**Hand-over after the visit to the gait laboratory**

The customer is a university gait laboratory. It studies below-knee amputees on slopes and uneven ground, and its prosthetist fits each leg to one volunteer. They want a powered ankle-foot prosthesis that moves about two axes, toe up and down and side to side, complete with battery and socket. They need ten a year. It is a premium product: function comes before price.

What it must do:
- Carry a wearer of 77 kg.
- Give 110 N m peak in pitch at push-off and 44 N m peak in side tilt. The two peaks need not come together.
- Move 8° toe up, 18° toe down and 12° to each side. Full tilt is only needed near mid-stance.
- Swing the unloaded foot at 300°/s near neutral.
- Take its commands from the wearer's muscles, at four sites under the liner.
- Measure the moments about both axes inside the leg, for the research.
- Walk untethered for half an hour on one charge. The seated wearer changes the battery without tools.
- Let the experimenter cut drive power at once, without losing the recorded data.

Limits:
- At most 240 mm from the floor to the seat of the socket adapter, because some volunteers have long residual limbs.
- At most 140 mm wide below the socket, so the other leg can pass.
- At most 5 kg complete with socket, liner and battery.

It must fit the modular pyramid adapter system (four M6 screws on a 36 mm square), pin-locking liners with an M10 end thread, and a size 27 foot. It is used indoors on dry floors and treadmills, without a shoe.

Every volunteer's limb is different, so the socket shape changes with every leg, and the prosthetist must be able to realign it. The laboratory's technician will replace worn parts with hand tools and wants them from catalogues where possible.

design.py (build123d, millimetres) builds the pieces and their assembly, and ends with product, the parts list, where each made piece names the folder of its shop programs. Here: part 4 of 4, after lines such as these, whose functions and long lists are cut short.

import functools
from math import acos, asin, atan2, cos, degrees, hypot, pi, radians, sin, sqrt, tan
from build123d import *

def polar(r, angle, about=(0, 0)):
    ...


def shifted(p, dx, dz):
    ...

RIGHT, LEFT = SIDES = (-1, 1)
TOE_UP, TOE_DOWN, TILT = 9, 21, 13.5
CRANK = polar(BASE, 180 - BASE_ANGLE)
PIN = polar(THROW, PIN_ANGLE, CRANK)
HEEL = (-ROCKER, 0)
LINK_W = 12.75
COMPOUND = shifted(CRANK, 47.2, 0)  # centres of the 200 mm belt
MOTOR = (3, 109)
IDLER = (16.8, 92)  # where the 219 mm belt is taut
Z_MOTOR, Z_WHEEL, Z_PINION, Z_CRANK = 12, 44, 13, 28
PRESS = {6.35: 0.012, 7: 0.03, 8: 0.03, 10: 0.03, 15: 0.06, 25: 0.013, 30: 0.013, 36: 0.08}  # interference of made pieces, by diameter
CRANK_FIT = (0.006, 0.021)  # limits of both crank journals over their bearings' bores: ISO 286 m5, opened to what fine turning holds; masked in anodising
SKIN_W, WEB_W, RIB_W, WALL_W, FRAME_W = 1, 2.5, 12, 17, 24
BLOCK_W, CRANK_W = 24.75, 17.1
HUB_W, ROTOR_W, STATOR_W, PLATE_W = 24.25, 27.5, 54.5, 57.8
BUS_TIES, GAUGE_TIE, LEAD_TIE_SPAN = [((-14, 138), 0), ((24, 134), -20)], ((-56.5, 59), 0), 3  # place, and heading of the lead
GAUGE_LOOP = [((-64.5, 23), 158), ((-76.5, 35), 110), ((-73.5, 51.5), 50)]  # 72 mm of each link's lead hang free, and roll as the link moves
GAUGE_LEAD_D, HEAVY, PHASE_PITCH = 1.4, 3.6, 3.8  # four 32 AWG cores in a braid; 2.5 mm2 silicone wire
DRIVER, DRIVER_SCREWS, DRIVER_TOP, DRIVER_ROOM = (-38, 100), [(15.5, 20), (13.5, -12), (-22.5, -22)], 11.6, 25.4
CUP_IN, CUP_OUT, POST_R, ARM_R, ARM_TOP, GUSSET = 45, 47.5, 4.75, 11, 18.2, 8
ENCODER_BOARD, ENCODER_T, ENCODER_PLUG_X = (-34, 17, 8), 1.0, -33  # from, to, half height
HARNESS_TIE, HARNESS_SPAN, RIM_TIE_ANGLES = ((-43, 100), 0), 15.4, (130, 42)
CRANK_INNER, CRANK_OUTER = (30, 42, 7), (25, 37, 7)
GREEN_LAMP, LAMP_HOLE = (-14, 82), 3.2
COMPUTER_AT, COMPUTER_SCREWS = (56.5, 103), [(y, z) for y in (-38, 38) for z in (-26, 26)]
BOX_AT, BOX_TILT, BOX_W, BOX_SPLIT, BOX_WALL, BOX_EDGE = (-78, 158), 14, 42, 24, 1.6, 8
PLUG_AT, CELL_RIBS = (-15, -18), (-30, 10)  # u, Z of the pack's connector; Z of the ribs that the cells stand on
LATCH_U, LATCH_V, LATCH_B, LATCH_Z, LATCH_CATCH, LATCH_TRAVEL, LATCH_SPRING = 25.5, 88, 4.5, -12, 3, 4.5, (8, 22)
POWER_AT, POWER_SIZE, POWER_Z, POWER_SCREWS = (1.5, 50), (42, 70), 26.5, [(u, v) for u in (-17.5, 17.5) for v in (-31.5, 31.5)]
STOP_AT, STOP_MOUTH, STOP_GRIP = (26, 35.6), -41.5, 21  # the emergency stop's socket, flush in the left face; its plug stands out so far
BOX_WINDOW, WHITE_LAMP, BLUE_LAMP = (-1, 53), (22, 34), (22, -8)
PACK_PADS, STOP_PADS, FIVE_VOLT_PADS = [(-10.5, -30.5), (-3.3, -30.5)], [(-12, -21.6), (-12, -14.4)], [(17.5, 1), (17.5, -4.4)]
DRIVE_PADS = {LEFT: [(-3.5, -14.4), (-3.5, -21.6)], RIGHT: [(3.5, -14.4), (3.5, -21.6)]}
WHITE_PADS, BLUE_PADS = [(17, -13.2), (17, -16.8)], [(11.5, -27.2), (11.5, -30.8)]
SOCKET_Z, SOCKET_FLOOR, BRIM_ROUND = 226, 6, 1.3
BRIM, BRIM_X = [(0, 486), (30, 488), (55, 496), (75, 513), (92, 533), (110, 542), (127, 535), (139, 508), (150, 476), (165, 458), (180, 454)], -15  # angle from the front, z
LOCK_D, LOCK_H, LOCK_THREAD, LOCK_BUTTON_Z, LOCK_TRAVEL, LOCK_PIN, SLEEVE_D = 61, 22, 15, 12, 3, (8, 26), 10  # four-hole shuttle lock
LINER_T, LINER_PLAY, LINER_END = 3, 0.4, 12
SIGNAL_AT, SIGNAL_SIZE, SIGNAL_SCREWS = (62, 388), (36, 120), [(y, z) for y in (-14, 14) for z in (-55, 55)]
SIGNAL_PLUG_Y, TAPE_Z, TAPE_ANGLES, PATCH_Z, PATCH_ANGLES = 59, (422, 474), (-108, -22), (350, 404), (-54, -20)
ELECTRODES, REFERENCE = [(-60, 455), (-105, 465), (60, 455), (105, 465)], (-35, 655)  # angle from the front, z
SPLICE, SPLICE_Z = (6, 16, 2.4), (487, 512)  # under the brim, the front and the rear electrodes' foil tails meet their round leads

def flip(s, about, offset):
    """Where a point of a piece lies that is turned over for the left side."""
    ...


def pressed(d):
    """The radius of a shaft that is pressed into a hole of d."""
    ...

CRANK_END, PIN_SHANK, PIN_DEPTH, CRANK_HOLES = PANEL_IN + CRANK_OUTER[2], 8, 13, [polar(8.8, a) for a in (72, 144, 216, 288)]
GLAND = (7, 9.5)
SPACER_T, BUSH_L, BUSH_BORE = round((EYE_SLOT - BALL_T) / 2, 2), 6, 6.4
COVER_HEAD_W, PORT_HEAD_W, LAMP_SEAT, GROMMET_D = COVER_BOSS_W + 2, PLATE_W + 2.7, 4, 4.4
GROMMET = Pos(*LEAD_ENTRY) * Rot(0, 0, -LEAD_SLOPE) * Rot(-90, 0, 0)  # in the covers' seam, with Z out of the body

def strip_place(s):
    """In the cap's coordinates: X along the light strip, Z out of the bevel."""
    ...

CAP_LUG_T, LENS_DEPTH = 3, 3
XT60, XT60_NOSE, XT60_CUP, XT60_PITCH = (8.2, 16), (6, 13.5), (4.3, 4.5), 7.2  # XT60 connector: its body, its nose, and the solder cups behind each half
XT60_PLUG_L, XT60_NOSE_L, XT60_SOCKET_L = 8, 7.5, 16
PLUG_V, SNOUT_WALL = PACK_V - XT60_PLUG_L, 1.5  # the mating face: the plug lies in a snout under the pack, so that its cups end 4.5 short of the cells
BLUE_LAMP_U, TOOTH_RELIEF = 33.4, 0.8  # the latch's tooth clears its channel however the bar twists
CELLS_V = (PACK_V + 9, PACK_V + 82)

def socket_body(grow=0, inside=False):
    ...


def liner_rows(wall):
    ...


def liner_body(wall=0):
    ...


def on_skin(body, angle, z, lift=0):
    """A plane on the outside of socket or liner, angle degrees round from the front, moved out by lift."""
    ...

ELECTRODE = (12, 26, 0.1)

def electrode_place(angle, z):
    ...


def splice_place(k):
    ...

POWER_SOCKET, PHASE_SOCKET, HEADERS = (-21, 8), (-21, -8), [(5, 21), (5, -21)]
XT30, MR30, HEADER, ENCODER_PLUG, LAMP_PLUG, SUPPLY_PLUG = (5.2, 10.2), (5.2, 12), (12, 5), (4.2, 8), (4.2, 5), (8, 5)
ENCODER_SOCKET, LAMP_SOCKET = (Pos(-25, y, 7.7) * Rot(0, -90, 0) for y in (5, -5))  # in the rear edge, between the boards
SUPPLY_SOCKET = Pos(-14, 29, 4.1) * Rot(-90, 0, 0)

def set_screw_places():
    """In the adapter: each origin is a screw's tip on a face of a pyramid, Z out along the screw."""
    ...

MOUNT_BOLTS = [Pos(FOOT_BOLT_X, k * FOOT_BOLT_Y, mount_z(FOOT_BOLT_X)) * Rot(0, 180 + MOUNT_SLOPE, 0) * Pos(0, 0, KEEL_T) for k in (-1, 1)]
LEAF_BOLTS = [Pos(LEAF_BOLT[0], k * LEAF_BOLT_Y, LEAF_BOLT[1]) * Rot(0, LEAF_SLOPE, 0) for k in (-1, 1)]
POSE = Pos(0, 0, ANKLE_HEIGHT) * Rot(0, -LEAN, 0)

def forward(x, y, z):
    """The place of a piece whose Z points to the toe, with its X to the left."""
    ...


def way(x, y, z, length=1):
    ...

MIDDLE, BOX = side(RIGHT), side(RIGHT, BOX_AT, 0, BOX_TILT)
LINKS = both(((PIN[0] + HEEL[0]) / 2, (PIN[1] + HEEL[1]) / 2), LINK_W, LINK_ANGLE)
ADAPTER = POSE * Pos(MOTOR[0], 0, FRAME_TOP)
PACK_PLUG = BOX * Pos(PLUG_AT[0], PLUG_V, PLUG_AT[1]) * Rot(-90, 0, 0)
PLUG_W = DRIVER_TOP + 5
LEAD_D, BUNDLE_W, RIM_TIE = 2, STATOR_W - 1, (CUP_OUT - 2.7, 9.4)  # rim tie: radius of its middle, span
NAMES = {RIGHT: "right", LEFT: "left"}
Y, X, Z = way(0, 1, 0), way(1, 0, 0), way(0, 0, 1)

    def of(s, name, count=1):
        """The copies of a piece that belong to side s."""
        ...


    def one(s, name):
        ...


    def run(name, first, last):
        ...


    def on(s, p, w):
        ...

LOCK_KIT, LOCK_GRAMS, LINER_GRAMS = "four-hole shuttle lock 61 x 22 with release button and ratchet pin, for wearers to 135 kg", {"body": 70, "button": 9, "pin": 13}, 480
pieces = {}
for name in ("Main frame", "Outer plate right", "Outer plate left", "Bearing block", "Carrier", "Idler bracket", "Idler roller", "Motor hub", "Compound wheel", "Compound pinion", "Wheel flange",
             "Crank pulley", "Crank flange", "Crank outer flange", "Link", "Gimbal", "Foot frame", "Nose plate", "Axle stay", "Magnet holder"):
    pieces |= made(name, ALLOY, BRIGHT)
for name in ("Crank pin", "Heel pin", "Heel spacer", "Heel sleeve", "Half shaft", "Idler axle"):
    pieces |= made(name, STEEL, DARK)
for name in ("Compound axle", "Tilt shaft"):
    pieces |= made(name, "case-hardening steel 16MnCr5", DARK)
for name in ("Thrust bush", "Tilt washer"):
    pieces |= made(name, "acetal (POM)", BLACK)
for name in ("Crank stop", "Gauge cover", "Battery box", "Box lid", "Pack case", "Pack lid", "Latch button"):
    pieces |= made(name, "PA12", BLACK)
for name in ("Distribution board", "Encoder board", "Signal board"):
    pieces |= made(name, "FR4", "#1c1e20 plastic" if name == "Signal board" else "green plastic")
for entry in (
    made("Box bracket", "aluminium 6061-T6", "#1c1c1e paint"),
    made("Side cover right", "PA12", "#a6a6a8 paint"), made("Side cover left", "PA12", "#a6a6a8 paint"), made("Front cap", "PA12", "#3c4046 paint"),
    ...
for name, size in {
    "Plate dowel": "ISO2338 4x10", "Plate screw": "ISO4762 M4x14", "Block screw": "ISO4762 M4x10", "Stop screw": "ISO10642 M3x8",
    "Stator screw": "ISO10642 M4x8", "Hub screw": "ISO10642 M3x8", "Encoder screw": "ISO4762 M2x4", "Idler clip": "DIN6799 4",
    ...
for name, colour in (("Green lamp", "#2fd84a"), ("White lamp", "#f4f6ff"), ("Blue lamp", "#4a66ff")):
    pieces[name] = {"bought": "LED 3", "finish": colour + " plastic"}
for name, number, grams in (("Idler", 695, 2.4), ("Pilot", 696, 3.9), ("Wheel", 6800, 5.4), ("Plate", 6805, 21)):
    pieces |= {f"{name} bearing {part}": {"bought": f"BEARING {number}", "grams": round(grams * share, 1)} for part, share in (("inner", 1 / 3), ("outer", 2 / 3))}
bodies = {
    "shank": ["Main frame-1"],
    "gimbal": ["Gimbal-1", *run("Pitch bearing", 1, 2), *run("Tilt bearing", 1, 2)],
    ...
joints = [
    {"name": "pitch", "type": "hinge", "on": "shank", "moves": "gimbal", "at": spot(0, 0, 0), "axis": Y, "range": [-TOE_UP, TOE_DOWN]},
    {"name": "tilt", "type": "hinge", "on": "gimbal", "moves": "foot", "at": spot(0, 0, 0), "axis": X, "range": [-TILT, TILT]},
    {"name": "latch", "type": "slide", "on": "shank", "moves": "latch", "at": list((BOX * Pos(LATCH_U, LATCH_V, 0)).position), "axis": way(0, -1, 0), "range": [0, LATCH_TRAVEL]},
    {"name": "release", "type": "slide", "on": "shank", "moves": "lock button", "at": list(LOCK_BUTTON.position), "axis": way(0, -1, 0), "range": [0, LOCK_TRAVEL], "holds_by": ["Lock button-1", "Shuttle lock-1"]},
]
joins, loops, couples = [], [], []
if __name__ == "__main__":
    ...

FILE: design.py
    for s in SIDES:
        n, plate = NAMES[s], f"Outer plate {NAMES[s]}-1"
        bodies |= {
            f"{n} crank": [*(one(s, p) for p in ("Crank pulley", "Crank flange", "Crank outer flange", "Crank pin", "Crank pin clip", "Block bearing inner", "Plate bearing inner")), of(s, "Eye ball", 2)[0]],
            f"{n} link": [one(s, "Link"), *(c for p in ("Eye race", "Strain gauge", "Gauge cover") for c in of(s, p, 2))],
            f"{n} compound pulley": [*(one(s, p) for p in ("Compound wheel", "Compound pinion", "Wheel bearing outer", "Needle bearing", "Thrust bush")), *of(s, "Wheel flange", 2)],
            f"{n} rotor": [*(one(s, p) for p in ("Motor rotor", "Motor hub", "Motor pulley", "Pilot bearing inner", "Magnet holder", "Encoder magnet")), *of(s, "Hub screw", 4)],
            f"{n} idler": [one(s, "Idler roller"), *of(s, "Idler bearing outer", 2)],
        }
        joints += [{"name": f"{n} {body}", "type": "hinge", "on": "shank", "moves": f"{n} {body}", "at": on(s, at, w), "axis": Y}
                   for body, at, w in (("crank", CRANK, 34), ("compound pulley", COMPOUND, 26), ("rotor", MOTOR, 43), ("idler", IDLER, 16))]
        joints.append({"name": f"{n} link", "type": "ball", "on": f"{n} crank", "moves": f"{n} link", "at": on(s, PIN, LINK_W), "axis": Y, "range": {"tilt": [-TILT, TILT], "lean": [-TILT, TILT], "turn": [-180, 180]}})
        loops.append({"between": [f"{n} link", "foot"], "type": "ball", "at": on(s, HEEL, LINK_W), "axis": Y})
        couples += [
            {"follows": f"{n} compound pulley", "drive": f"{n} crank", "between": [one(s, "Compound pinion"), one(s, "Crank pulley")], "belt": one(s, "Second belt"), "ratio": Z_CRANK / Z_PINION},
            {"follows": f"{n} rotor", "drive": f"{n} compound pulley", "between": [one(s, "Motor pulley"), one(s, "Compound wheel")], "belt": one(s, "First belt"), "ratio": Z_WHEEL / Z_MOTOR},
            {"follows": f"{n} idler", "drive": f"{n} rotor", "between": [one(s, "Idler roller"), one(s, "Motor pulley")], "belt": one(s, "First belt"), "crossed": True},
        ]
        tight = [("Motor pulley", "Motor hub"), ("Idler axle", "Idler bracket"), ("Compound axle", "Carrier"), ("Compound pinion", "Compound wheel"), ("Wheel bearing inner", "Compound axle"),
                 ("Wheel bearing outer", "Compound wheel"), ("Needle bearing", "Compound pinion"), ("Crank pin", "Crank pulley"), ("Block bearing inner", "Crank pulley"),
                 ("Block bearing outer", "Bearing block"), ("Plate bearing inner", "Crank pulley"), ("Crank flange", "Crank pulley"), ("Thrust bush", "Compound pinion")]
        joins += [[one(s, a), one(s, b), "press"] for a, b in tight] + [[of(s, "Eye ball", 2)[0], one(s, "Crank pin"), "press"]]
        joins += [[c, one(s, b), "press"] for a, b in (("Wheel flange", "Compound wheel"), ("Eye race", "Link"), ("Idler bearing outer", "Idler roller"), ("Idler bearing inner", "Idler axle")) for c in of(s, a, 2)]
        joins += [[c, one(s, "Link"), "glue"] for a in ("Strain gauge", "Gauge cover") for c in of(s, a, 2)]
        joins += [[c, one(s, "Motor driver"), "press"] for c in (*(one(s, f"{p} plug") for p in ("Power", "Phase", "Encoder", "Lamp")), *of(s, "Signal plug", 2))]
        joins += [[c, "Main frame-1", "press"] for c in (*of(s, "Plate dowel", 2), one(s, "Pilot bearing outer"))]
        joins.append([one(s, "Pilot bearing inner"), one(s, "Motor pulley"), "glue"])  # a weak retaining compound, which lets the plate be drawn off again
        joins += [[one(s, "Harness tie"), plate, "tie"], *([one(s, p), "Gimbal-1", "press"] for p in ("Pitch bearing", "Tilt bearing")),
                  [one(s, "Encoder magnet"), one(s, "Magnet holder"), "glue"], [one(s, "Magnet holder"), one(s, "Motor rotor"), "glue"], [one(s, "Green lamp"), plate, "glue"],
                  [one(s, "Light strip lens"), "Front cap-1", "glue"], [one(s, "Light strip"), one(s, "Light strip lens"), "glue"],
                  [one(s, "Idler clip"), one(s, "Idler axle"), "snap"], [one(s, "Crank pin clip"), one(s, "Crank pin"), "snap"]]
    joins += [[c, host, how] for group, host, how in (
        (["Tilt shaft-1", *run("Heel spacer", 1, 2)], "Foot frame-1", "press"), (run("Box insert", 1, 4), "Battery box-1", "press"), (run("Lid insert", 1, 3), "Box lid-1", "press"),
        ([*run("Bus tie", 1, 2), "Gauge tie-1"], "Main frame-1", "tie"), (run("Rim tie", 1, 2), "Outer plate right-1", "tie"), (run("Electrode", 1, 5), "Liner-1", "glue"),
        ([*run("Signal plug", 5, 7), "Supply plug-1"], "Computer-1", "press"), (["Shuttle lock-1", "Tape-1", "Tape patch-1", *run("Lead splice", 1, 4)], "Socket-1", "glue"), (["Box window-1", "White lamp-1"], "Box lid-1", "glue"),
        (["Blue lamp-1", "Pack socket-1", "Stop socket-1"], "Battery box-1", "glue"), (["Pack plug-1", "Pack lid-1", "Cells-1"], "Pack case-1", "glue"), (["Pack plug-1"], "Pack socket-1", "press"),
        (["Shorting plug-1"], "Stop socket-1", "press"), (["Heel pad-1", *run("Sole tread", 1, 5)], "Carbon heel leaf-1", "glue"),
        (["Toe pad-1"], "Carbon keel-1", "glue")) for c in group]

    # ------------------------------------------------------------ order of assembly
    def put(what, direction=None, travel=20, **more):
        return {"put": [what] if isinstance(what, str) else what, **({"from": direction, "travel": travel} if direction else {}), **more}

    def group(name, *steps):
        return {"group": name, "steps": list(steps)}

    def axis_of(place, x=0, y=0, z=1):
        return [round(v, 6) for v in (place * Pos(x, y, z)).position - place.position]

    def bearing(s, name, k=0, count=1):
        return [of(s, f"{name} bearing {part}", count)[k] for part in ("inner", "outer")]

    def pair(s, k):
        return [of(s, "Eye race", 2)[k], of(s, "Eye ball", 2)[k]]

    # Every screw that goes into metal is set with medium thread locker.
    order = [put("Main frame-1"), put("Pyramid-1", Z), put(run("Pyramid screw", 1, 4), Z)]

    for s in SIDES:
        n, out, inward = NAMES[s], way(0, s, 0), way(0, -s, 0)
        order += [
            put(of(s, "Plate dowel", 2), out), put(bearing(s, "Pilot"), out, 30), put(one(s, "Crank stop"), out, 30), put(one(s, "Stop screw"), out, 30),
            put(one(s, "Motor driver"), out, 30), put(of(s, "Driver screw", 3), out, 30),
            group(f"{n} idler", put(one(s, "Idler bracket")), put(one(s, "Idler axle"), out)), put(f"@{n} idler", out, 30), put(of(s, "Idler guide screw", 2), out, 30),
            group(f"{n} roller", put(one(s, "Idler roller")), put(bearing(s, "Idler", 0, 2), inward), put(bearing(s, "Idler", 1, 2), out)),
            put(f"@{n} roller", out, 25), put(one(s, "Idler clip"), way(-1, 0, 0), 12),
            group(f"{n} carrier", put(one(s, "Carrier")), put(one(s, "Compound axle"), out)), put(f"@{n} carrier", out, 30),
            put(one(s, "Carrier guide screw"), out, 30), put([one(s, "Carrier pull screw"), one(s, "Idler set screw")], X),
            # The belts are endless. Each is laid on its large pulley at the bench, before the outer flange, and goes in with it; the other pulleys have no flange in its way.
            # They stay slack until the plates are on. The cradle holds the first belt's loop open for the motor pulley. A pulley that is out again lets its belt lift off.
            group(f"{n} compound pulley", put(one(s, "Compound wheel")), put(of(s, "Wheel flange", 2)[0], inward), put(one(s, "Compound pinion"), out), put(one(s, "Needle bearing"), out),
                  put(one(s, "Thrust bush"), out), put(bearing(s, "Wheel"), inward), put(one(s, "First belt"), out, 40), put(of(s, "Wheel flange", 2)[1], out, 25)),
            put(f"@{n} compound pulley", out, 50),
            group(f"{n} link", put(one(s, "Link")), put(pair(s, 0), out), put(pair(s, 1), out), put(of(s, "Strain gauge", 2)[0], out), put(of(s, "Strain gauge", 2)[1], inward),
                  put(of(s, "Gauge cover", 2)[0], out), put(of(s, "Gauge cover", 2)[1], inward)),
            # Each bearing is pressed onto the crank by a sleeve on its inner ring; the sleeve passes through the block's lip and over the crank pin.
            group(f"{n} block", put(one(s, "Bearing block")), put(bearing(s, "Block"), out)),
            group(f"{n} crank", put(one(s, "Crank pulley")), put(one(s, "Crank flange"), inward), put(one(s, "Crank pin"), inward), put(one(s, "Second belt"), out, 30),
                  put(one(s, "Crank outer flange"), out), put(bearing(s, "Plate"), out), put(f"@{n} block", inward, 25), put(f"@{n} link", inward), put(one(s, "Crank pin clip"), way(-1, 0, 0), 12)),
            put(f"@{n} crank", out, 50), put(of(s, "Block screw", 3), out, 35), put(of(s, "Signal plug", 2), out),
        ]
    order += [
        put([*run("Bus tie", 1, 2), "Gauge tie-1"], in_place="tied"),
        *(group(f"{NAMES[s]} pitch bearing", put([one(s, "Pitch bearing"), one(s, "Pitch ball")]), put(one(s, "Half shaft"), way(0, -s, 0))) for s in SIDES),
        group("gimbal", put("Gimbal-1"), put("Tilt bearing-1", way(-1, 0, 0)), put("Tilt bearing-2", X), *(put(f"@{NAMES[s]} pitch bearing", way(0, s, 0)) for s in SIDES)),
        group("heel", put("Carbon heel leaf-1"), put(["Heel pad-1", *run("Sole tread", 1, 5)], way(0, 0, -1))),
        group("foot", put("Foot frame-1"),
              *(put(one(s, "Heel spacer"), path=[way(0, s, 0, BUSH_L + 1), way(0, 0, 1, 20)]) for s in SIDES),
              put("Tilt shaft-1", X, 65), put("Tilt washer-1", X, 60), put("@gimbal", X, 60), put("Tilt washer-2", X), put("Nose plate-1", X, 25), put(run("Nose screw", 1, 2), X),
              put("Carbon keel-1", axis_of(POSE * MOUNT_BOLTS[0])), put(run("Foot washer", 1, 2), axis_of(POSE * MOUNT_BOLTS[0])), put(run("Foot bolt", 1, 2), axis_of(POSE * MOUNT_BOLTS[0])),
              put("Toe pad-1", way(0, 0, -1)), put("@heel", axis_of(POSE * LEAF_BOLTS[0], z=-1)), put(run("Leaf screw", 1, 2), axis_of(POSE * LEAF_BOLTS[0], z=-1)),
              put(run("Leaf washer", 1, 2), axis_of(POSE * LEAF_BOLTS[0])), put(run("Leaf nut", 1, 2), axis_of(POSE * LEAF_BOLTS[0]))),
        put("@foot", way(0, 0, -1), 40), *(put(one(s, "Heel sleeve"), way(0, s, 0)) for s in SIDES),
        put("Heel pin-1", way(0, RIGHT, 0), 65), put("Heel washer-1", way(0, LEFT, 0)), put("Heel screw-1", way(0, LEFT, 0)),
    ]
    for s in SIDES:
        n, out, inward = NAMES[s], way(0, s, 0), way(0, -s, 0)
        order += [
            group(f"{n} motor pulley", put(one(s, "Motor hub")), put(one(s, "Motor pulley"), inward)),
            group(f"{n} motor", put([one(s, "Motor stator"), one(s, "Motor rotor")]), put(one(s, "Magnet holder"), out), put(one(s, "Encoder magnet"), out), put(f"@{n} motor pulley", inward), put(of(s, "Hub screw", 4), inward, 30)),
            group(f"{n} plate", put(f"Outer plate {n}-1"), put(one(s, "Wave spring"), inward, 30),
                  put(f"@{n} motor", inward, 40), put(of(s, "Stator screw", 4), out), put(one(s, "Encoder board"), out), put(of(s, "Encoder screw", 2), out), put(one(s, "Green lamp"), out),
                  put(one(s, "Harness tie"), in_place="tied")),
            put(f"@{n} plate", out, 50), put(of(s, "Plate screw", 5), out, 45), put(one(s, "Half shaft screw"), out), put(one(s, "Axle stay"), out),
            # The pull screw and the set screw now tension the belts; the clamp screws then go in past the plate's edge, the stay's last.
            *(step for k, (screw, washer) in enumerate(zip(of(s, "Clamp screw", 5), of(s, "Clamp washer", 5)))
              for step in (group(f"{n} clamp {k + 1}", put(screw), put(washer, inward)), put(f"@{n} clamp {k + 1}", out, 60))),
            put([one(s, "Encoder plug"), one(s, "Lamp plug")], way(-1, 0, 0)), put(one(s, "Phase plug"), path=[way(0, s, 0, 6), way(-1, 0, 0, 25)]),
        ]
    NEAR, FAR = way(0, RIGHT, 0), way(0, LEFT, 0)
    order += [
        group("socket", put("Socket-1"), put("Shuttle lock-1", Z, 320), put("Lock button-1", FAR, 35), put(run("Socket sleeve", 1, 4), way(0, 0, -1)), put("Pyramid-2", way(0, 0, -1)),
              put(run("Socket screw", 1, 4), way(0, 0, -1), 30), put("Signal board-1", X), put(run("Board screw", 9, 12), X), *(put(f"Lead splice-{k + 1}", axis_of(POSE * splice_place(k))) for k in range(len(ELECTRODES))),
              *(put(f"{name}-1", axis_of(POSE * on_skin(socket_body, sum(angles) / 2, sum(z) / 2))) for name, angles, z in (("Tape", TAPE_ANGLES, TAPE_Z), ("Tape patch", PATCH_ANGLES, PATCH_Z)))),
        put("Double adapter-1", Z), *(put(f"Alignment screw-{k + 1}", axis_of(ADAPTER * p), 12) for k, p in enumerate(set_screw_places()) if k < 4),
        put("@socket", Z, 30), *(put(f"Alignment screw-{k + 1}", axis_of(ADAPTER * p), 12) for k, p in enumerate(set_screw_places()) if k >= 4),
        group("box lid", put("Box lid-1"), put(run("Lid insert", 1, 3), FAR), put(["Box window-1", "White lamp-1"], FAR)),
        group("battery box", put("Battery box-1"), *(put(of(s, "Box insert", 2), way(0, s, 0)) for s in SIDES), put("Pack socket-1", axis_of(PACK_PLUG), 125), put("Blue lamp-1", axis_of(BOX, -1, 0, 0), 8),
              put("Stop socket-1", FAR, 25), put("Latch button-1", NEAR, 80), put("Latch spring-1", NEAR), put("Distribution board-1", NEAR), put(run("Board screw", 5, 8), NEAR), put("@box lid", NEAR), put(run("Lid screw", 1, 3), FAR, 75),
              put("Shorting plug-1", FAR)),
        *(step for s in SIDES for step in (put(one(s, "Box bracket"), way(0, s, 0)), put(of(s, "Bracket screw", 4)[:2], way(0, s, 0)))),
        put("@battery box", axis_of(BOX, 0, 1, 0), 40), *(put(of(s, "Bracket screw", 4)[2:], way(0, s, 0)) for s in SIDES),
        *(put(one(s, "Power plug"), path=[way(0, s, 0, 6), way(-1, 0, 0, 25)]) for s in SIDES), put(run("Rim tie", 1, 2), in_place="tied"),
        group("front cap", put("Front cap-1"), *(step for s in SIDES for step in (group(f"{NAMES[s]} light", put(one(s, "Light strip lens")), put(one(s, "Light strip"), axis_of(MIDDLE * strip_place(s), z=-1))),
                                                                                 put(f"@{NAMES[s]} light", axis_of(MIDDLE * strip_place(s))))),
              put("Computer-1", way(-1, 0, 0), 45), put(run("Board screw", 1, 4), way(-1, 0, 0)),
              put(run("Signal plug", 5, 6), way(-1, 0, 0)), put(["Signal plug-7", "Supply plug-1"], path=[way(0, 0, 1, 5), way(-1, 0, 0, 30)])),
        put("@front cap", X, 50), *(put(of(s, "Cap screw", 2), way(0, s, 0), 40) for s in SIDES),
        put("Side cover right-1", NEAR, 70), put(of(RIGHT, "Cover screw", 3), NEAR), put("Grommet-1", FAR), put("Side cover left-1", FAR, 70), put(of(LEFT, "Cover screw", 3), FAR),
        group("pack", put("Pack case-1"), put("Cells-1", axis_of(PACK_PLUG), 90), put("Pack plug-1", axis_of(PACK_PLUG, z=-1)), put("Pack lid-1", axis_of(PACK_PLUG))),
        put("@pack", axis_of(PACK_PLUG), 112, aside={"Latch button-1": [v * LATCH_TRAVEL for v in NEAR]}),
        group("liner", put("Liner-1"), put("Liner pin-1", way(0, 0, -1)), *(put(f"Electrode-{k + 1}", axis_of(POSE * electrode_place(*p), z=-1)) for k, p in enumerate((*ELECTRODES, REFERENCE)))),
        put("@liner", path=[way(0, 0, 1, LOCK_PIN[1] + 1), way(-0.07, 0, 1, 300)]),
    ]

    # Supply: the pack (22.2 V, 50 A at most) -> pack socket -> distribution board -> stop socket (shorting plug or emergency stop) -> one red and black pair to each driver (25 A fuse).
    # All these wires are 2.5 mm2 silicone, which the pack's 60 A cut-out protects. Two suppressor diodes on the board clamp what the motors feed back once the loop is open.
    # 5 V, 5 A from the board's regulator -> computer -> signal board, light strips; the box's lamps hang on the board itself.
    # Each driver: three phase wires of 2.5 mm2 to its stator (25 A at most); one cable each to its encoder board and its link's bridge, a pair to its green lamp; RS-485 to the computer. Every lead has a plug of its own.
    # Four bipolar electrodes (foil tails 0.1 thick under the liner, round leads from the socket's outside on) and a reference -> signal board -> computer. There is no brake; the emergency stop opens the drivers' supply.
    # The leads to the front cap and to the box's lid have a loop, so that each comes off far enough to reach what is under it.
    def cable(d, finish, *points):
        """Points are (place, position, direction), on the shank unless a body is named first."""
        through = []
        for p in points:
            body, (place, at, heading) = (p[0], p[1:]) if isinstance(p[0], str) else ("shank", p)
            through.append([body, [round(v, 2) for v in (place * Pos(*at)).position], axis_of(place, *Vector(heading).normalized())])
        return {"d": d, "finish": finish, "through": through}

    RED, INK, WHITE = "#b3141c rubber", "black rubber", "white rubber"
    POLES = ((1, RED, 0), (-1, INK, 1))  # side, colour, pad
    BOARD_TOP, PLUG_TOP, HEADER_W, EDGE_PLUG_W, LEG = POWER_Z + 1.6, WEB_W + PLUG_W + 8, WEB_W + PLUG_W + 1.25, WEB_W + ENCODER_SOCKET.position.Z, 4

    def boxed(u, v, z, du, dv, dz):
        return (BOX, (u, v, z), (du, dv, dz))

    def pad(p, dv, dz, up=0, back=0, aside=0):
        return boxed(POWER_AT[0] + p[0] + aside * back, POWER_AT[1] + p[1] - back, BOARD_TOP + up, -aside * dv, dv, dz)

    cables = []
    for s in SIDES:
        def at(x, z, w, dx, dz, dw):
            return (POSE, (x, s * w, z), (dx, s * dw, dz))

        def from_board(p, u, z, aside=0):
            """From a pad of the distribution board to the slot in the box's floor on this side."""
            rise = [pad(p, -0.3, 1, aside=aside), pad(p, -1, 0, 7.5, 9, aside)]
            if s == RIGHT:
                return [*rise, boxed(u, 9, z, 0.3, -1, 0), boxed(u + 1, -2, z, 0, -1, 0)]
            return [*rise, boxed(u - 8, 7.5, 21, 0, -0.1, -1), boxed(u - 2, 9, -18, 0.3, 0, -1), boxed(u + 1, -2, -z, 0, -1, -0.15)]

        def from_plate(across):
            """Through the tie under the plate's ear, and round the loop that lets the plugs be drawn."""
            x, z = shifted(HARNESS_TIE[0], 0, across)
            return [at(x + 2, z, BUNDLE_W, -1, 0, 0), at(x - 2, z, BUNDLE_W, -1, 0, 0), at(-63, z + 2, BUNDLE_W, -1, 0.1, 0), at(-75, z + 1, 42, 0, -0.2, -1)]

        def to_edge(socket, across=0):
            x, z = flip(s, DRIVER, tuple(socket.position)[:2])
            return [at(x - 10.5, z + across, EDGE_PLUG_W + 9, 0, 0, -1), at(x - 2.5, z + across, EDGE_PLUG_W, 1, 0, 0)]

        def tied(tie, w):
            (x, z), heading = tie
            return at(x, z, w, *polar(1, heading), 0)

        power, phase = (flip(s, DRIVER, p) for p in (POWER_SOCKET, PHASE_SOCKET))
        for k, colour, pole in POLES:
            drop = {RIGHT: [at(-62 + 2 * k, 127, 47, -0.2, -1, 0.2), at(power[0] - 1, power[1] + 2.5 * k + 4, 40, 0, -0.6, -1)],
                    LEFT: [at(-65 + 2 * k, 125, 41, -0.3, -1, 0.1), at(-67.5 + 2 * k, 106 + 2 * k, 41, 0, -1, -0.1)]}[s]  # the left pair passes behind the phase wires
            cables += [
                cable(HEAVY, colour, *from_board(DRIVE_PADS[s][pole], 16.8 + 1.9 * k, 32, 0.45), at(-57 + 2 * k, 144, 35, -0.1, -1, 0.3), *drop, at(power[0], power[1] + 2.5 * k, PLUG_TOP, 0, 0, -1)),
                cable(1, colour, at(GREEN_LAMP[0] + 1.25 * k, GREEN_LAMP[1], PLATE_W - LEG, -0.5, 1, 0), at(-24, 91.5 + 0.6 * k, BUNDLE_W + 0.4, -1, 0.4, 0), *from_plate(1 - HARNESS_SPAN / 2 + 0.5 * k), *to_edge(LAMP_SOCKET, 0.5 * k)),
                cable(1, colour, (MIDDLE * strip_place(s), (20, k, -LENS_DEPTH - 1.4), (0, 0, -1)), at(COMPUTER_AT[0] + 7, COMPUTER_AT[1] + 4 + k, 29, -1, 0, -0.5)),
            ]
            if s == RIGHT:
                w, (first, last) = (PLATE_W + STATOR_W) / 2 + 0.85 * k, RIM_TIE_ANGLES
                rim = [tied((polar(CUP_OUT + 1, a, MOTOR), a - 90), w) for a in (first, (first + last) / 2, last)]
                cables.append(cable(1.8, colour, *from_board(FIVE_VOLT_PADS[pole], 22.3, 30 + k), at(-48 + k, 148, 34, 0.4, -1, 0.6), at(-41 + k, 139, 48, 0.6, -0.3, 1), *rim,
                                    at(48 + k, 129, 46, 0.4, -0.6, -1), at(53, 127.5 + k, 27, 0, 0, -1), at(53.5, 135, 14 + k, 0, 1, -0.2), at(57, 141, 14 + k, 1, 0, 0),
                                    (forward(COMPUTER_AT[0], 0, COMPUTER_AT[1]) * SUPPLY_SOCKET, (k, 0, 2.5), (0, 0, -1))))
        for k in (-1, 0, 1):
            (x, z), w, shift = shifted(HARNESS_TIE[0], -2, PHASE_PITCH * k), STATOR_W - HEAVY / 2, phase[1] - HARNESS_TIE[0][1]
            cables.append(cable(HEAVY, RED, at(MOTOR[0] - sqrt(22**2 - (MOTOR[1] - z) ** 2), z, w, -1, 0, 0), at(x, z, w, -1, 0, 0), at(phase[0] - 1, z + 0.6 * shift, 38.5, 0, shift / 20, -1),
                                at(phase[0], z + shift, PLUG_TOP, 0, 0, -1)))
        (rear_x, upper), (_, lower) = (shifted(DRIVER, HEADERS[0][0], k * (HEADERS[0][1] + HEADER[1] / 2)) for k in (1, -1))
        cables += [
            cable(1.8, WHITE, at(MOTOR[0] + ENCODER_PLUG_X + 1, MOTOR[1], PLATE_W - 1.5, -1, -0.1, -0.5), *from_plate(HARNESS_SPAN / 2 - 1), *to_edge(ENCODER_SOCKET)),
            cable(GAUGE_LEAD_D, "steel", *((f"{NAMES[s]} link", LINKS[s == LEFT], (0, -s * y, 0), (0, -s, 0)) for y in GLAND), *(tied(p, LINK_W) for p in GAUGE_LOOP),
                  tied(GAUGE_TIE, RIB_W + GAUGE_LEAD_D / 2), at(-48.5, 65, 13, 0.4, 1, 0), at(-41, 72.3, 16.5, 1, 0.2, 0.6), at(rear_x, lower, HEADER_W, 0.6, 1, 0)),
            cable(LEAD_D, INK, at(rear_x, upper, HEADER_W, 0, 1, 0), at(-30, 131, 13, 0.4, 0.4, -1), *(tied(tie, SKIN_W + LEAD_D / 2) for tie in BUS_TIES), at(35, 127, 3, 1, 0, 0.2), at(41, 135, 9, -0.3, 1, 0.6),
                  at(31, 137, 16, -1, -0.7, 0.3), at(33, 122, 20, 1, -1, 0.2), at(COMPUTER_AT[0] - 7.5, COMPUTER_AT[1] + 15, 21.5, 1, 0, 0)),
        ]
    for k, colour, pole in POLES:
        (u, z), lane = shifted(PLUG_AT, 0, -k * XT60_PITCH / 2), PLUG_AT[0] - 2.2 * (k + 1)
        upper_cup, lower_cup = PLUG_V + XT60_PLUG_L + XT60_CUP[1] - 1, PLUG_V - XT60_SOCKET_L - XT60_CUP[1] + 1  # the wires are soldered into the cups' open sides
        cables += [
            cable(HEAVY, colour, boxed(u + 1, upper_cup, z, 1, 0, 0), boxed(-2, upper_cup, z, 1, 0, 0), boxed(10, CELLS_V[0], z, 1, 1.1, 0)),
            cable(HEAVY, colour, boxed((u + lane) / 2, lower_cup, z + 1, (lane - u) / 9, 0, 1), boxed(lane, lower_cup, -11, 0, 0, 1), boxed(-14 - 2.5 * k, 3, 22, 0.1, 0.3, 1),
                  pad(PACK_PADS[pole], 1, 0, 7, 7, -0.7), pad(PACK_PADS[pole], 0.3, -1, aside=-0.7)),
            cable(HEAVY, RED, boxed(STOP_AT[0], STOP_AT[1] - 3.6 * k, STOP_MOUTH + XT60_SOCKET_L + XT60_CUP[1], 0, 0, 1), boxed(STOP_AT[0], STOP_AT[1] - 3.6 * k, 12, 0, 0, 1), boxed(15, STOP_AT[1] - 3.6 * k, 22.5, -1, 0, 0),
                  boxed(-1, STOP_AT[1] - 3.6 * k, 22.5, -1, 0, 0), boxed(*shifted(POWER_AT, *STOP_PADS[pole]), POWER_Z, -0.6, -0.3, 1)),
            cable(1, colour, boxed(WHITE_LAMP[0] - 1.25 * k, WHITE_LAMP[1], BOX_W - LAMP_SEAT - 1 - LEG, 0.6, 0.6, -1), boxed(30, 46, 29 + 0.6 * k, 0, 1, 0), boxed(27, 58, 29 + 0.6 * k, -1, 0, 0),
                  boxed(24, 46, 31 + 0.6 * k, -0.1, -1, 0.1), pad(WHITE_PADS[pole], -0.5, -1)),
            cable(1, colour, boxed(BLUE_LAMP_U - 5, BLUE_LAMP[0], BLUE_LAMP[1] + 1.25 * k, -0.3, -0.5, 1), boxed(26 + 0.6 * k, 14, 4, 0, -1, 1), boxed(16 + 0.6 * k, 7, 22, -0.2, 0, 1),
                  pad(BLUE_PADS[pole], 1, 0, 4, 4), pad(BLUE_PADS[pole], 0.3, -1)),
        ]
    cables.append(cable(2, "#1b2236 rubber", (POSE, (SIGNAL_AT[0] + 3, 0, SIGNAL_AT[1] - SIGNAL_PLUG_Y), (0, 0, -1)), (POSE, (53, 0, 280), (-0.3, 0, -1)), (POSE, (43, 0, 238), (0, 0, -1)), (POSE, (62, 0, 204), (0, 0, -1)),
                        (MIDDLE * GROMMET, (0, 0, 4), (0, 0, -1)), (MIDDLE * GROMMET, (0, 0, -3.5), (0, 0, -1)), (POSE, (50, 0, 149), (1, 0, -0.6)), (POSE, (COMPUTER_AT[0] + 4.1, 0, COMPUTER_AT[1] + 31.5), (0, 0, -1))))

    def lead(angle, z, lift, across, up, out=0, body=socket_body):
        return (POSE * on_skin(body, angle, z, lift), (0, 0, 0), (across, up, out))

    def foil_tail(k):
        """Flat on the skin up to the liner's top edge, over it, and down the outside and over the brim to its splice."""
        angle, z = ELECTRODES[k]
        thick, start = ELECTRODE[2], electrode_place(angle, z)

        def rise(wall, lowest):
            ovals = [(Pos(x, 0, SOCKET_Z + high) * Rot(0, -lean, 0) * Pos(depth * cos(radians(angle)), width * sin(radians(angle)))).position for high, x, depth, width, lean in liner_rows(wall)]
            return [p for p in ovals if p.Z > lowest]

        brim = next(a[1] + (b[1] - a[1]) * (abs(angle) - a[0]) / (b[0] - a[0]) for a, b in zip(BRIM, BRIM[1:]) if b[0] >= abs(angle))
        inside, outside = rise(LINER_T + 0.5, z + ELECTRODE[1]), rise(-0.8, brim + 15)
        points = [(start * Pos(0, ELECTRODE[1] / 2, -thick)).position, *inside, (inside[-1] + outside[-1]) / 2 + Vector(0, 0, 2.5), *outside[::-1],
                  on_skin(socket_body, angle, brim, 1.5).position, (splice_place(k) * Pos(0, SPLICE[1] / 2, SPLICE[2] / 2)).position]
        ways = [(b - a).normalized() for a, b in zip(points, points[1:])]
        return cable(thick, WHITE, *((POSE, tuple(p), tuple(a + b)) for p, a, b in zip(points, ways[:1] + ways, ways + ways[-1:])))

    for k, (angle, z) in enumerate(ELECTRODES):
        over = [(POSE * splice_place(k), (0, -SPLICE[1] / 2, SPLICE[2] / 2), (0, -1, 0))]
        to_board = (POSE, (SIGNAL_AT[0] + 3, 2 * k - 3, SIGNAL_AT[1] + SIGNAL_PLUG_Y), (0, 0, -1))
        if angle < 0:  # spare length, looped under the tape
            down, back = (angle, -88)[k], (-30, -42)[k]
            over += [lead(down, TAPE_Z[1] - 2, 1.35, 0, -1), lead(down, TAPE_Z[0] - 3, 1.35, 0, -1), lead((down + back) / 2, 385 + 8 * k, 3, 1, 0), lead(back, TAPE_Z[0] - 3, 1.35, 0, 1), lead(back, TAPE_Z[1] + 2, 1.35, 0, 1), lead(-16, 482, 6, 1, -0.3, 0.4)]
        else:
            over += [lead(*((42, 466, 2.5), (60, 484, 5))[k % 2], -1, -0.3), lead(13, (462, 472)[k % 2], 6, -1, -0.6, 0.4)]
        cables += [foil_tail(k), cable(1.8, WHITE, *over, to_board)]
    angle, z = REFERENCE  # its lead leaves over the liner's top, and runs down the inner side of the knee
    top = on_skin(liner_body, angle, z)
    cables.append(cable(1.4, "#6b4a38 rubber", (POSE * electrode_place(angle, z), (0, ELECTRODE[1] / 2 - 1, -0.8), (0, 1, -0.1)), (POSE * top, (-2, 36, -LINER_T - 3), (-0.3, 1, 0.2)), (POSE * top, (-10, 38, 2), (-1, -0.6, 0.4)),
                        *(lead(*p, 2.5, across, -1, 0, liner_body) for *p, across in ((-72, 669, -3), (-98, 655, -0.6), (-107, 628, -0.3), (-122, 588, -0.4))),
                        (POSE, (-76, -60, 540), (-0.4, -0.1, -1)), (POSE, (-86, -64, 492), (0.3, 0, -1)), lead(-122, 482, 4, 1, 0), lead(-100, TAPE_Z[1] + 3, 1.35, 0.3, -1), lead(-100, TAPE_Z[0] - 3, 1.35, 0, -1),
                        lead(-86, 408, 2, 1, 0), lead(-74, TAPE_Z[0] - 3, 1.35, 0, 1), lead(-74, TAPE_Z[1] + 2, 1.35, 0, 1), lead(-45, 484, 7, 1, 0), lead(-16, 478, 6, 1, -0.3, 0.4),
                        (POSE, (SIGNAL_AT[0] + 3, 0, SIGNAL_AT[1] + SIGNAL_PLUG_Y), (0, 0, -1))))

    product = {
        "name": "Two-axis powered ankle-foot prosthesis",
        "yearly": 10,
        "pieces": pieces, "bodies": bodies, "joins": joins, "joints": joints, "loops": loops, "couples": couples, "order": order, "cables": cables,
        "stops": [{"joint": "latch", "at": 0, "between": ["Latch button-1", "Battery box-1"]}, {"joint": "latch", "at": LATCH_TRAVEL, "between": ["Latch button-1", "Box lid-1"]},
                  *({"joint": "tilt", "at": k * TILT, "between": ["Foot frame-1", "Gimbal-1"]} for k in (-1, 1))],
        "tolerances": {"Crank pulley": {"general": "ISO 2768-mK", "features": [
            {"at": [-pressed(bore), 0, end - wide / 2], "size": [round(limit - PRESS[bore], 3) for limit in CRANK_FIT], "ra": 0.8}
            for (bore, _, wide), end in ((CRANK_INNER, BLOCK_W), (CRANK_OUTER, CRANK_END))]}},
        "springs": [{"copy": "Latch spring-1", "from": ["latch", list((BOX * Pos(LATCH_U, LATCH_V, LATCH_SPRING[0])).position)], "to": ["shank", list((BOX * Pos(LATCH_U, LATCH_V, LATCH_SPRING[1])).position)]}],
        # Both motors work on both axes: 2 x 0.088 N m/A x 25 A x 29 gives 128 N m of pitch before losses.
        "drives": [{"joint": "pitch", "by": ["Motor stator-1", "Motor rotor-1"], "with": "tilt", "rated": 45, "peak": 110, "speed": 390, "brake": False},
                   {"joint": "tilt", "by": ["Motor stator-2", "Motor rotor-2"], "with": "pitch", "rated": 16, "peak": 44, "speed": 1050, "brake": False}],
        "show": [{"move": {"pitch": 7}, "seconds": 0.5}, {"move": {"pitch": -8}, "seconds": 1.0}, {"move": {"pitch": 20}, "seconds": 0.8}, {"move": {"pitch": 3}, "seconds": 0.8},
                 {"move": {"tilt": 13}, "seconds": 0.8}, {"move": {"tilt": -13}, "seconds": 1.3}, {"move": {"pitch": 0, "tilt": 0}, "seconds": 0.8}],
        "stands": False, "mounted": ["Socket-1"],
        "carries": [{"on": ["Carbon keel-1"], "newtons": 900, "way": Z}],  # a wearer of 77 kg, at 1.2 times the weight
        "spec": {"grams": 2750 + 480 + LINER_GRAMS + sum(LOCK_GRAMS.values()),
                 "size": [None, 126.6, None], "volts": 22.2,
                 "loads": [{"joint": "pitch", "newton_metres": 110}, {"joint": "tilt", "newton_metres": 44}]},
    }
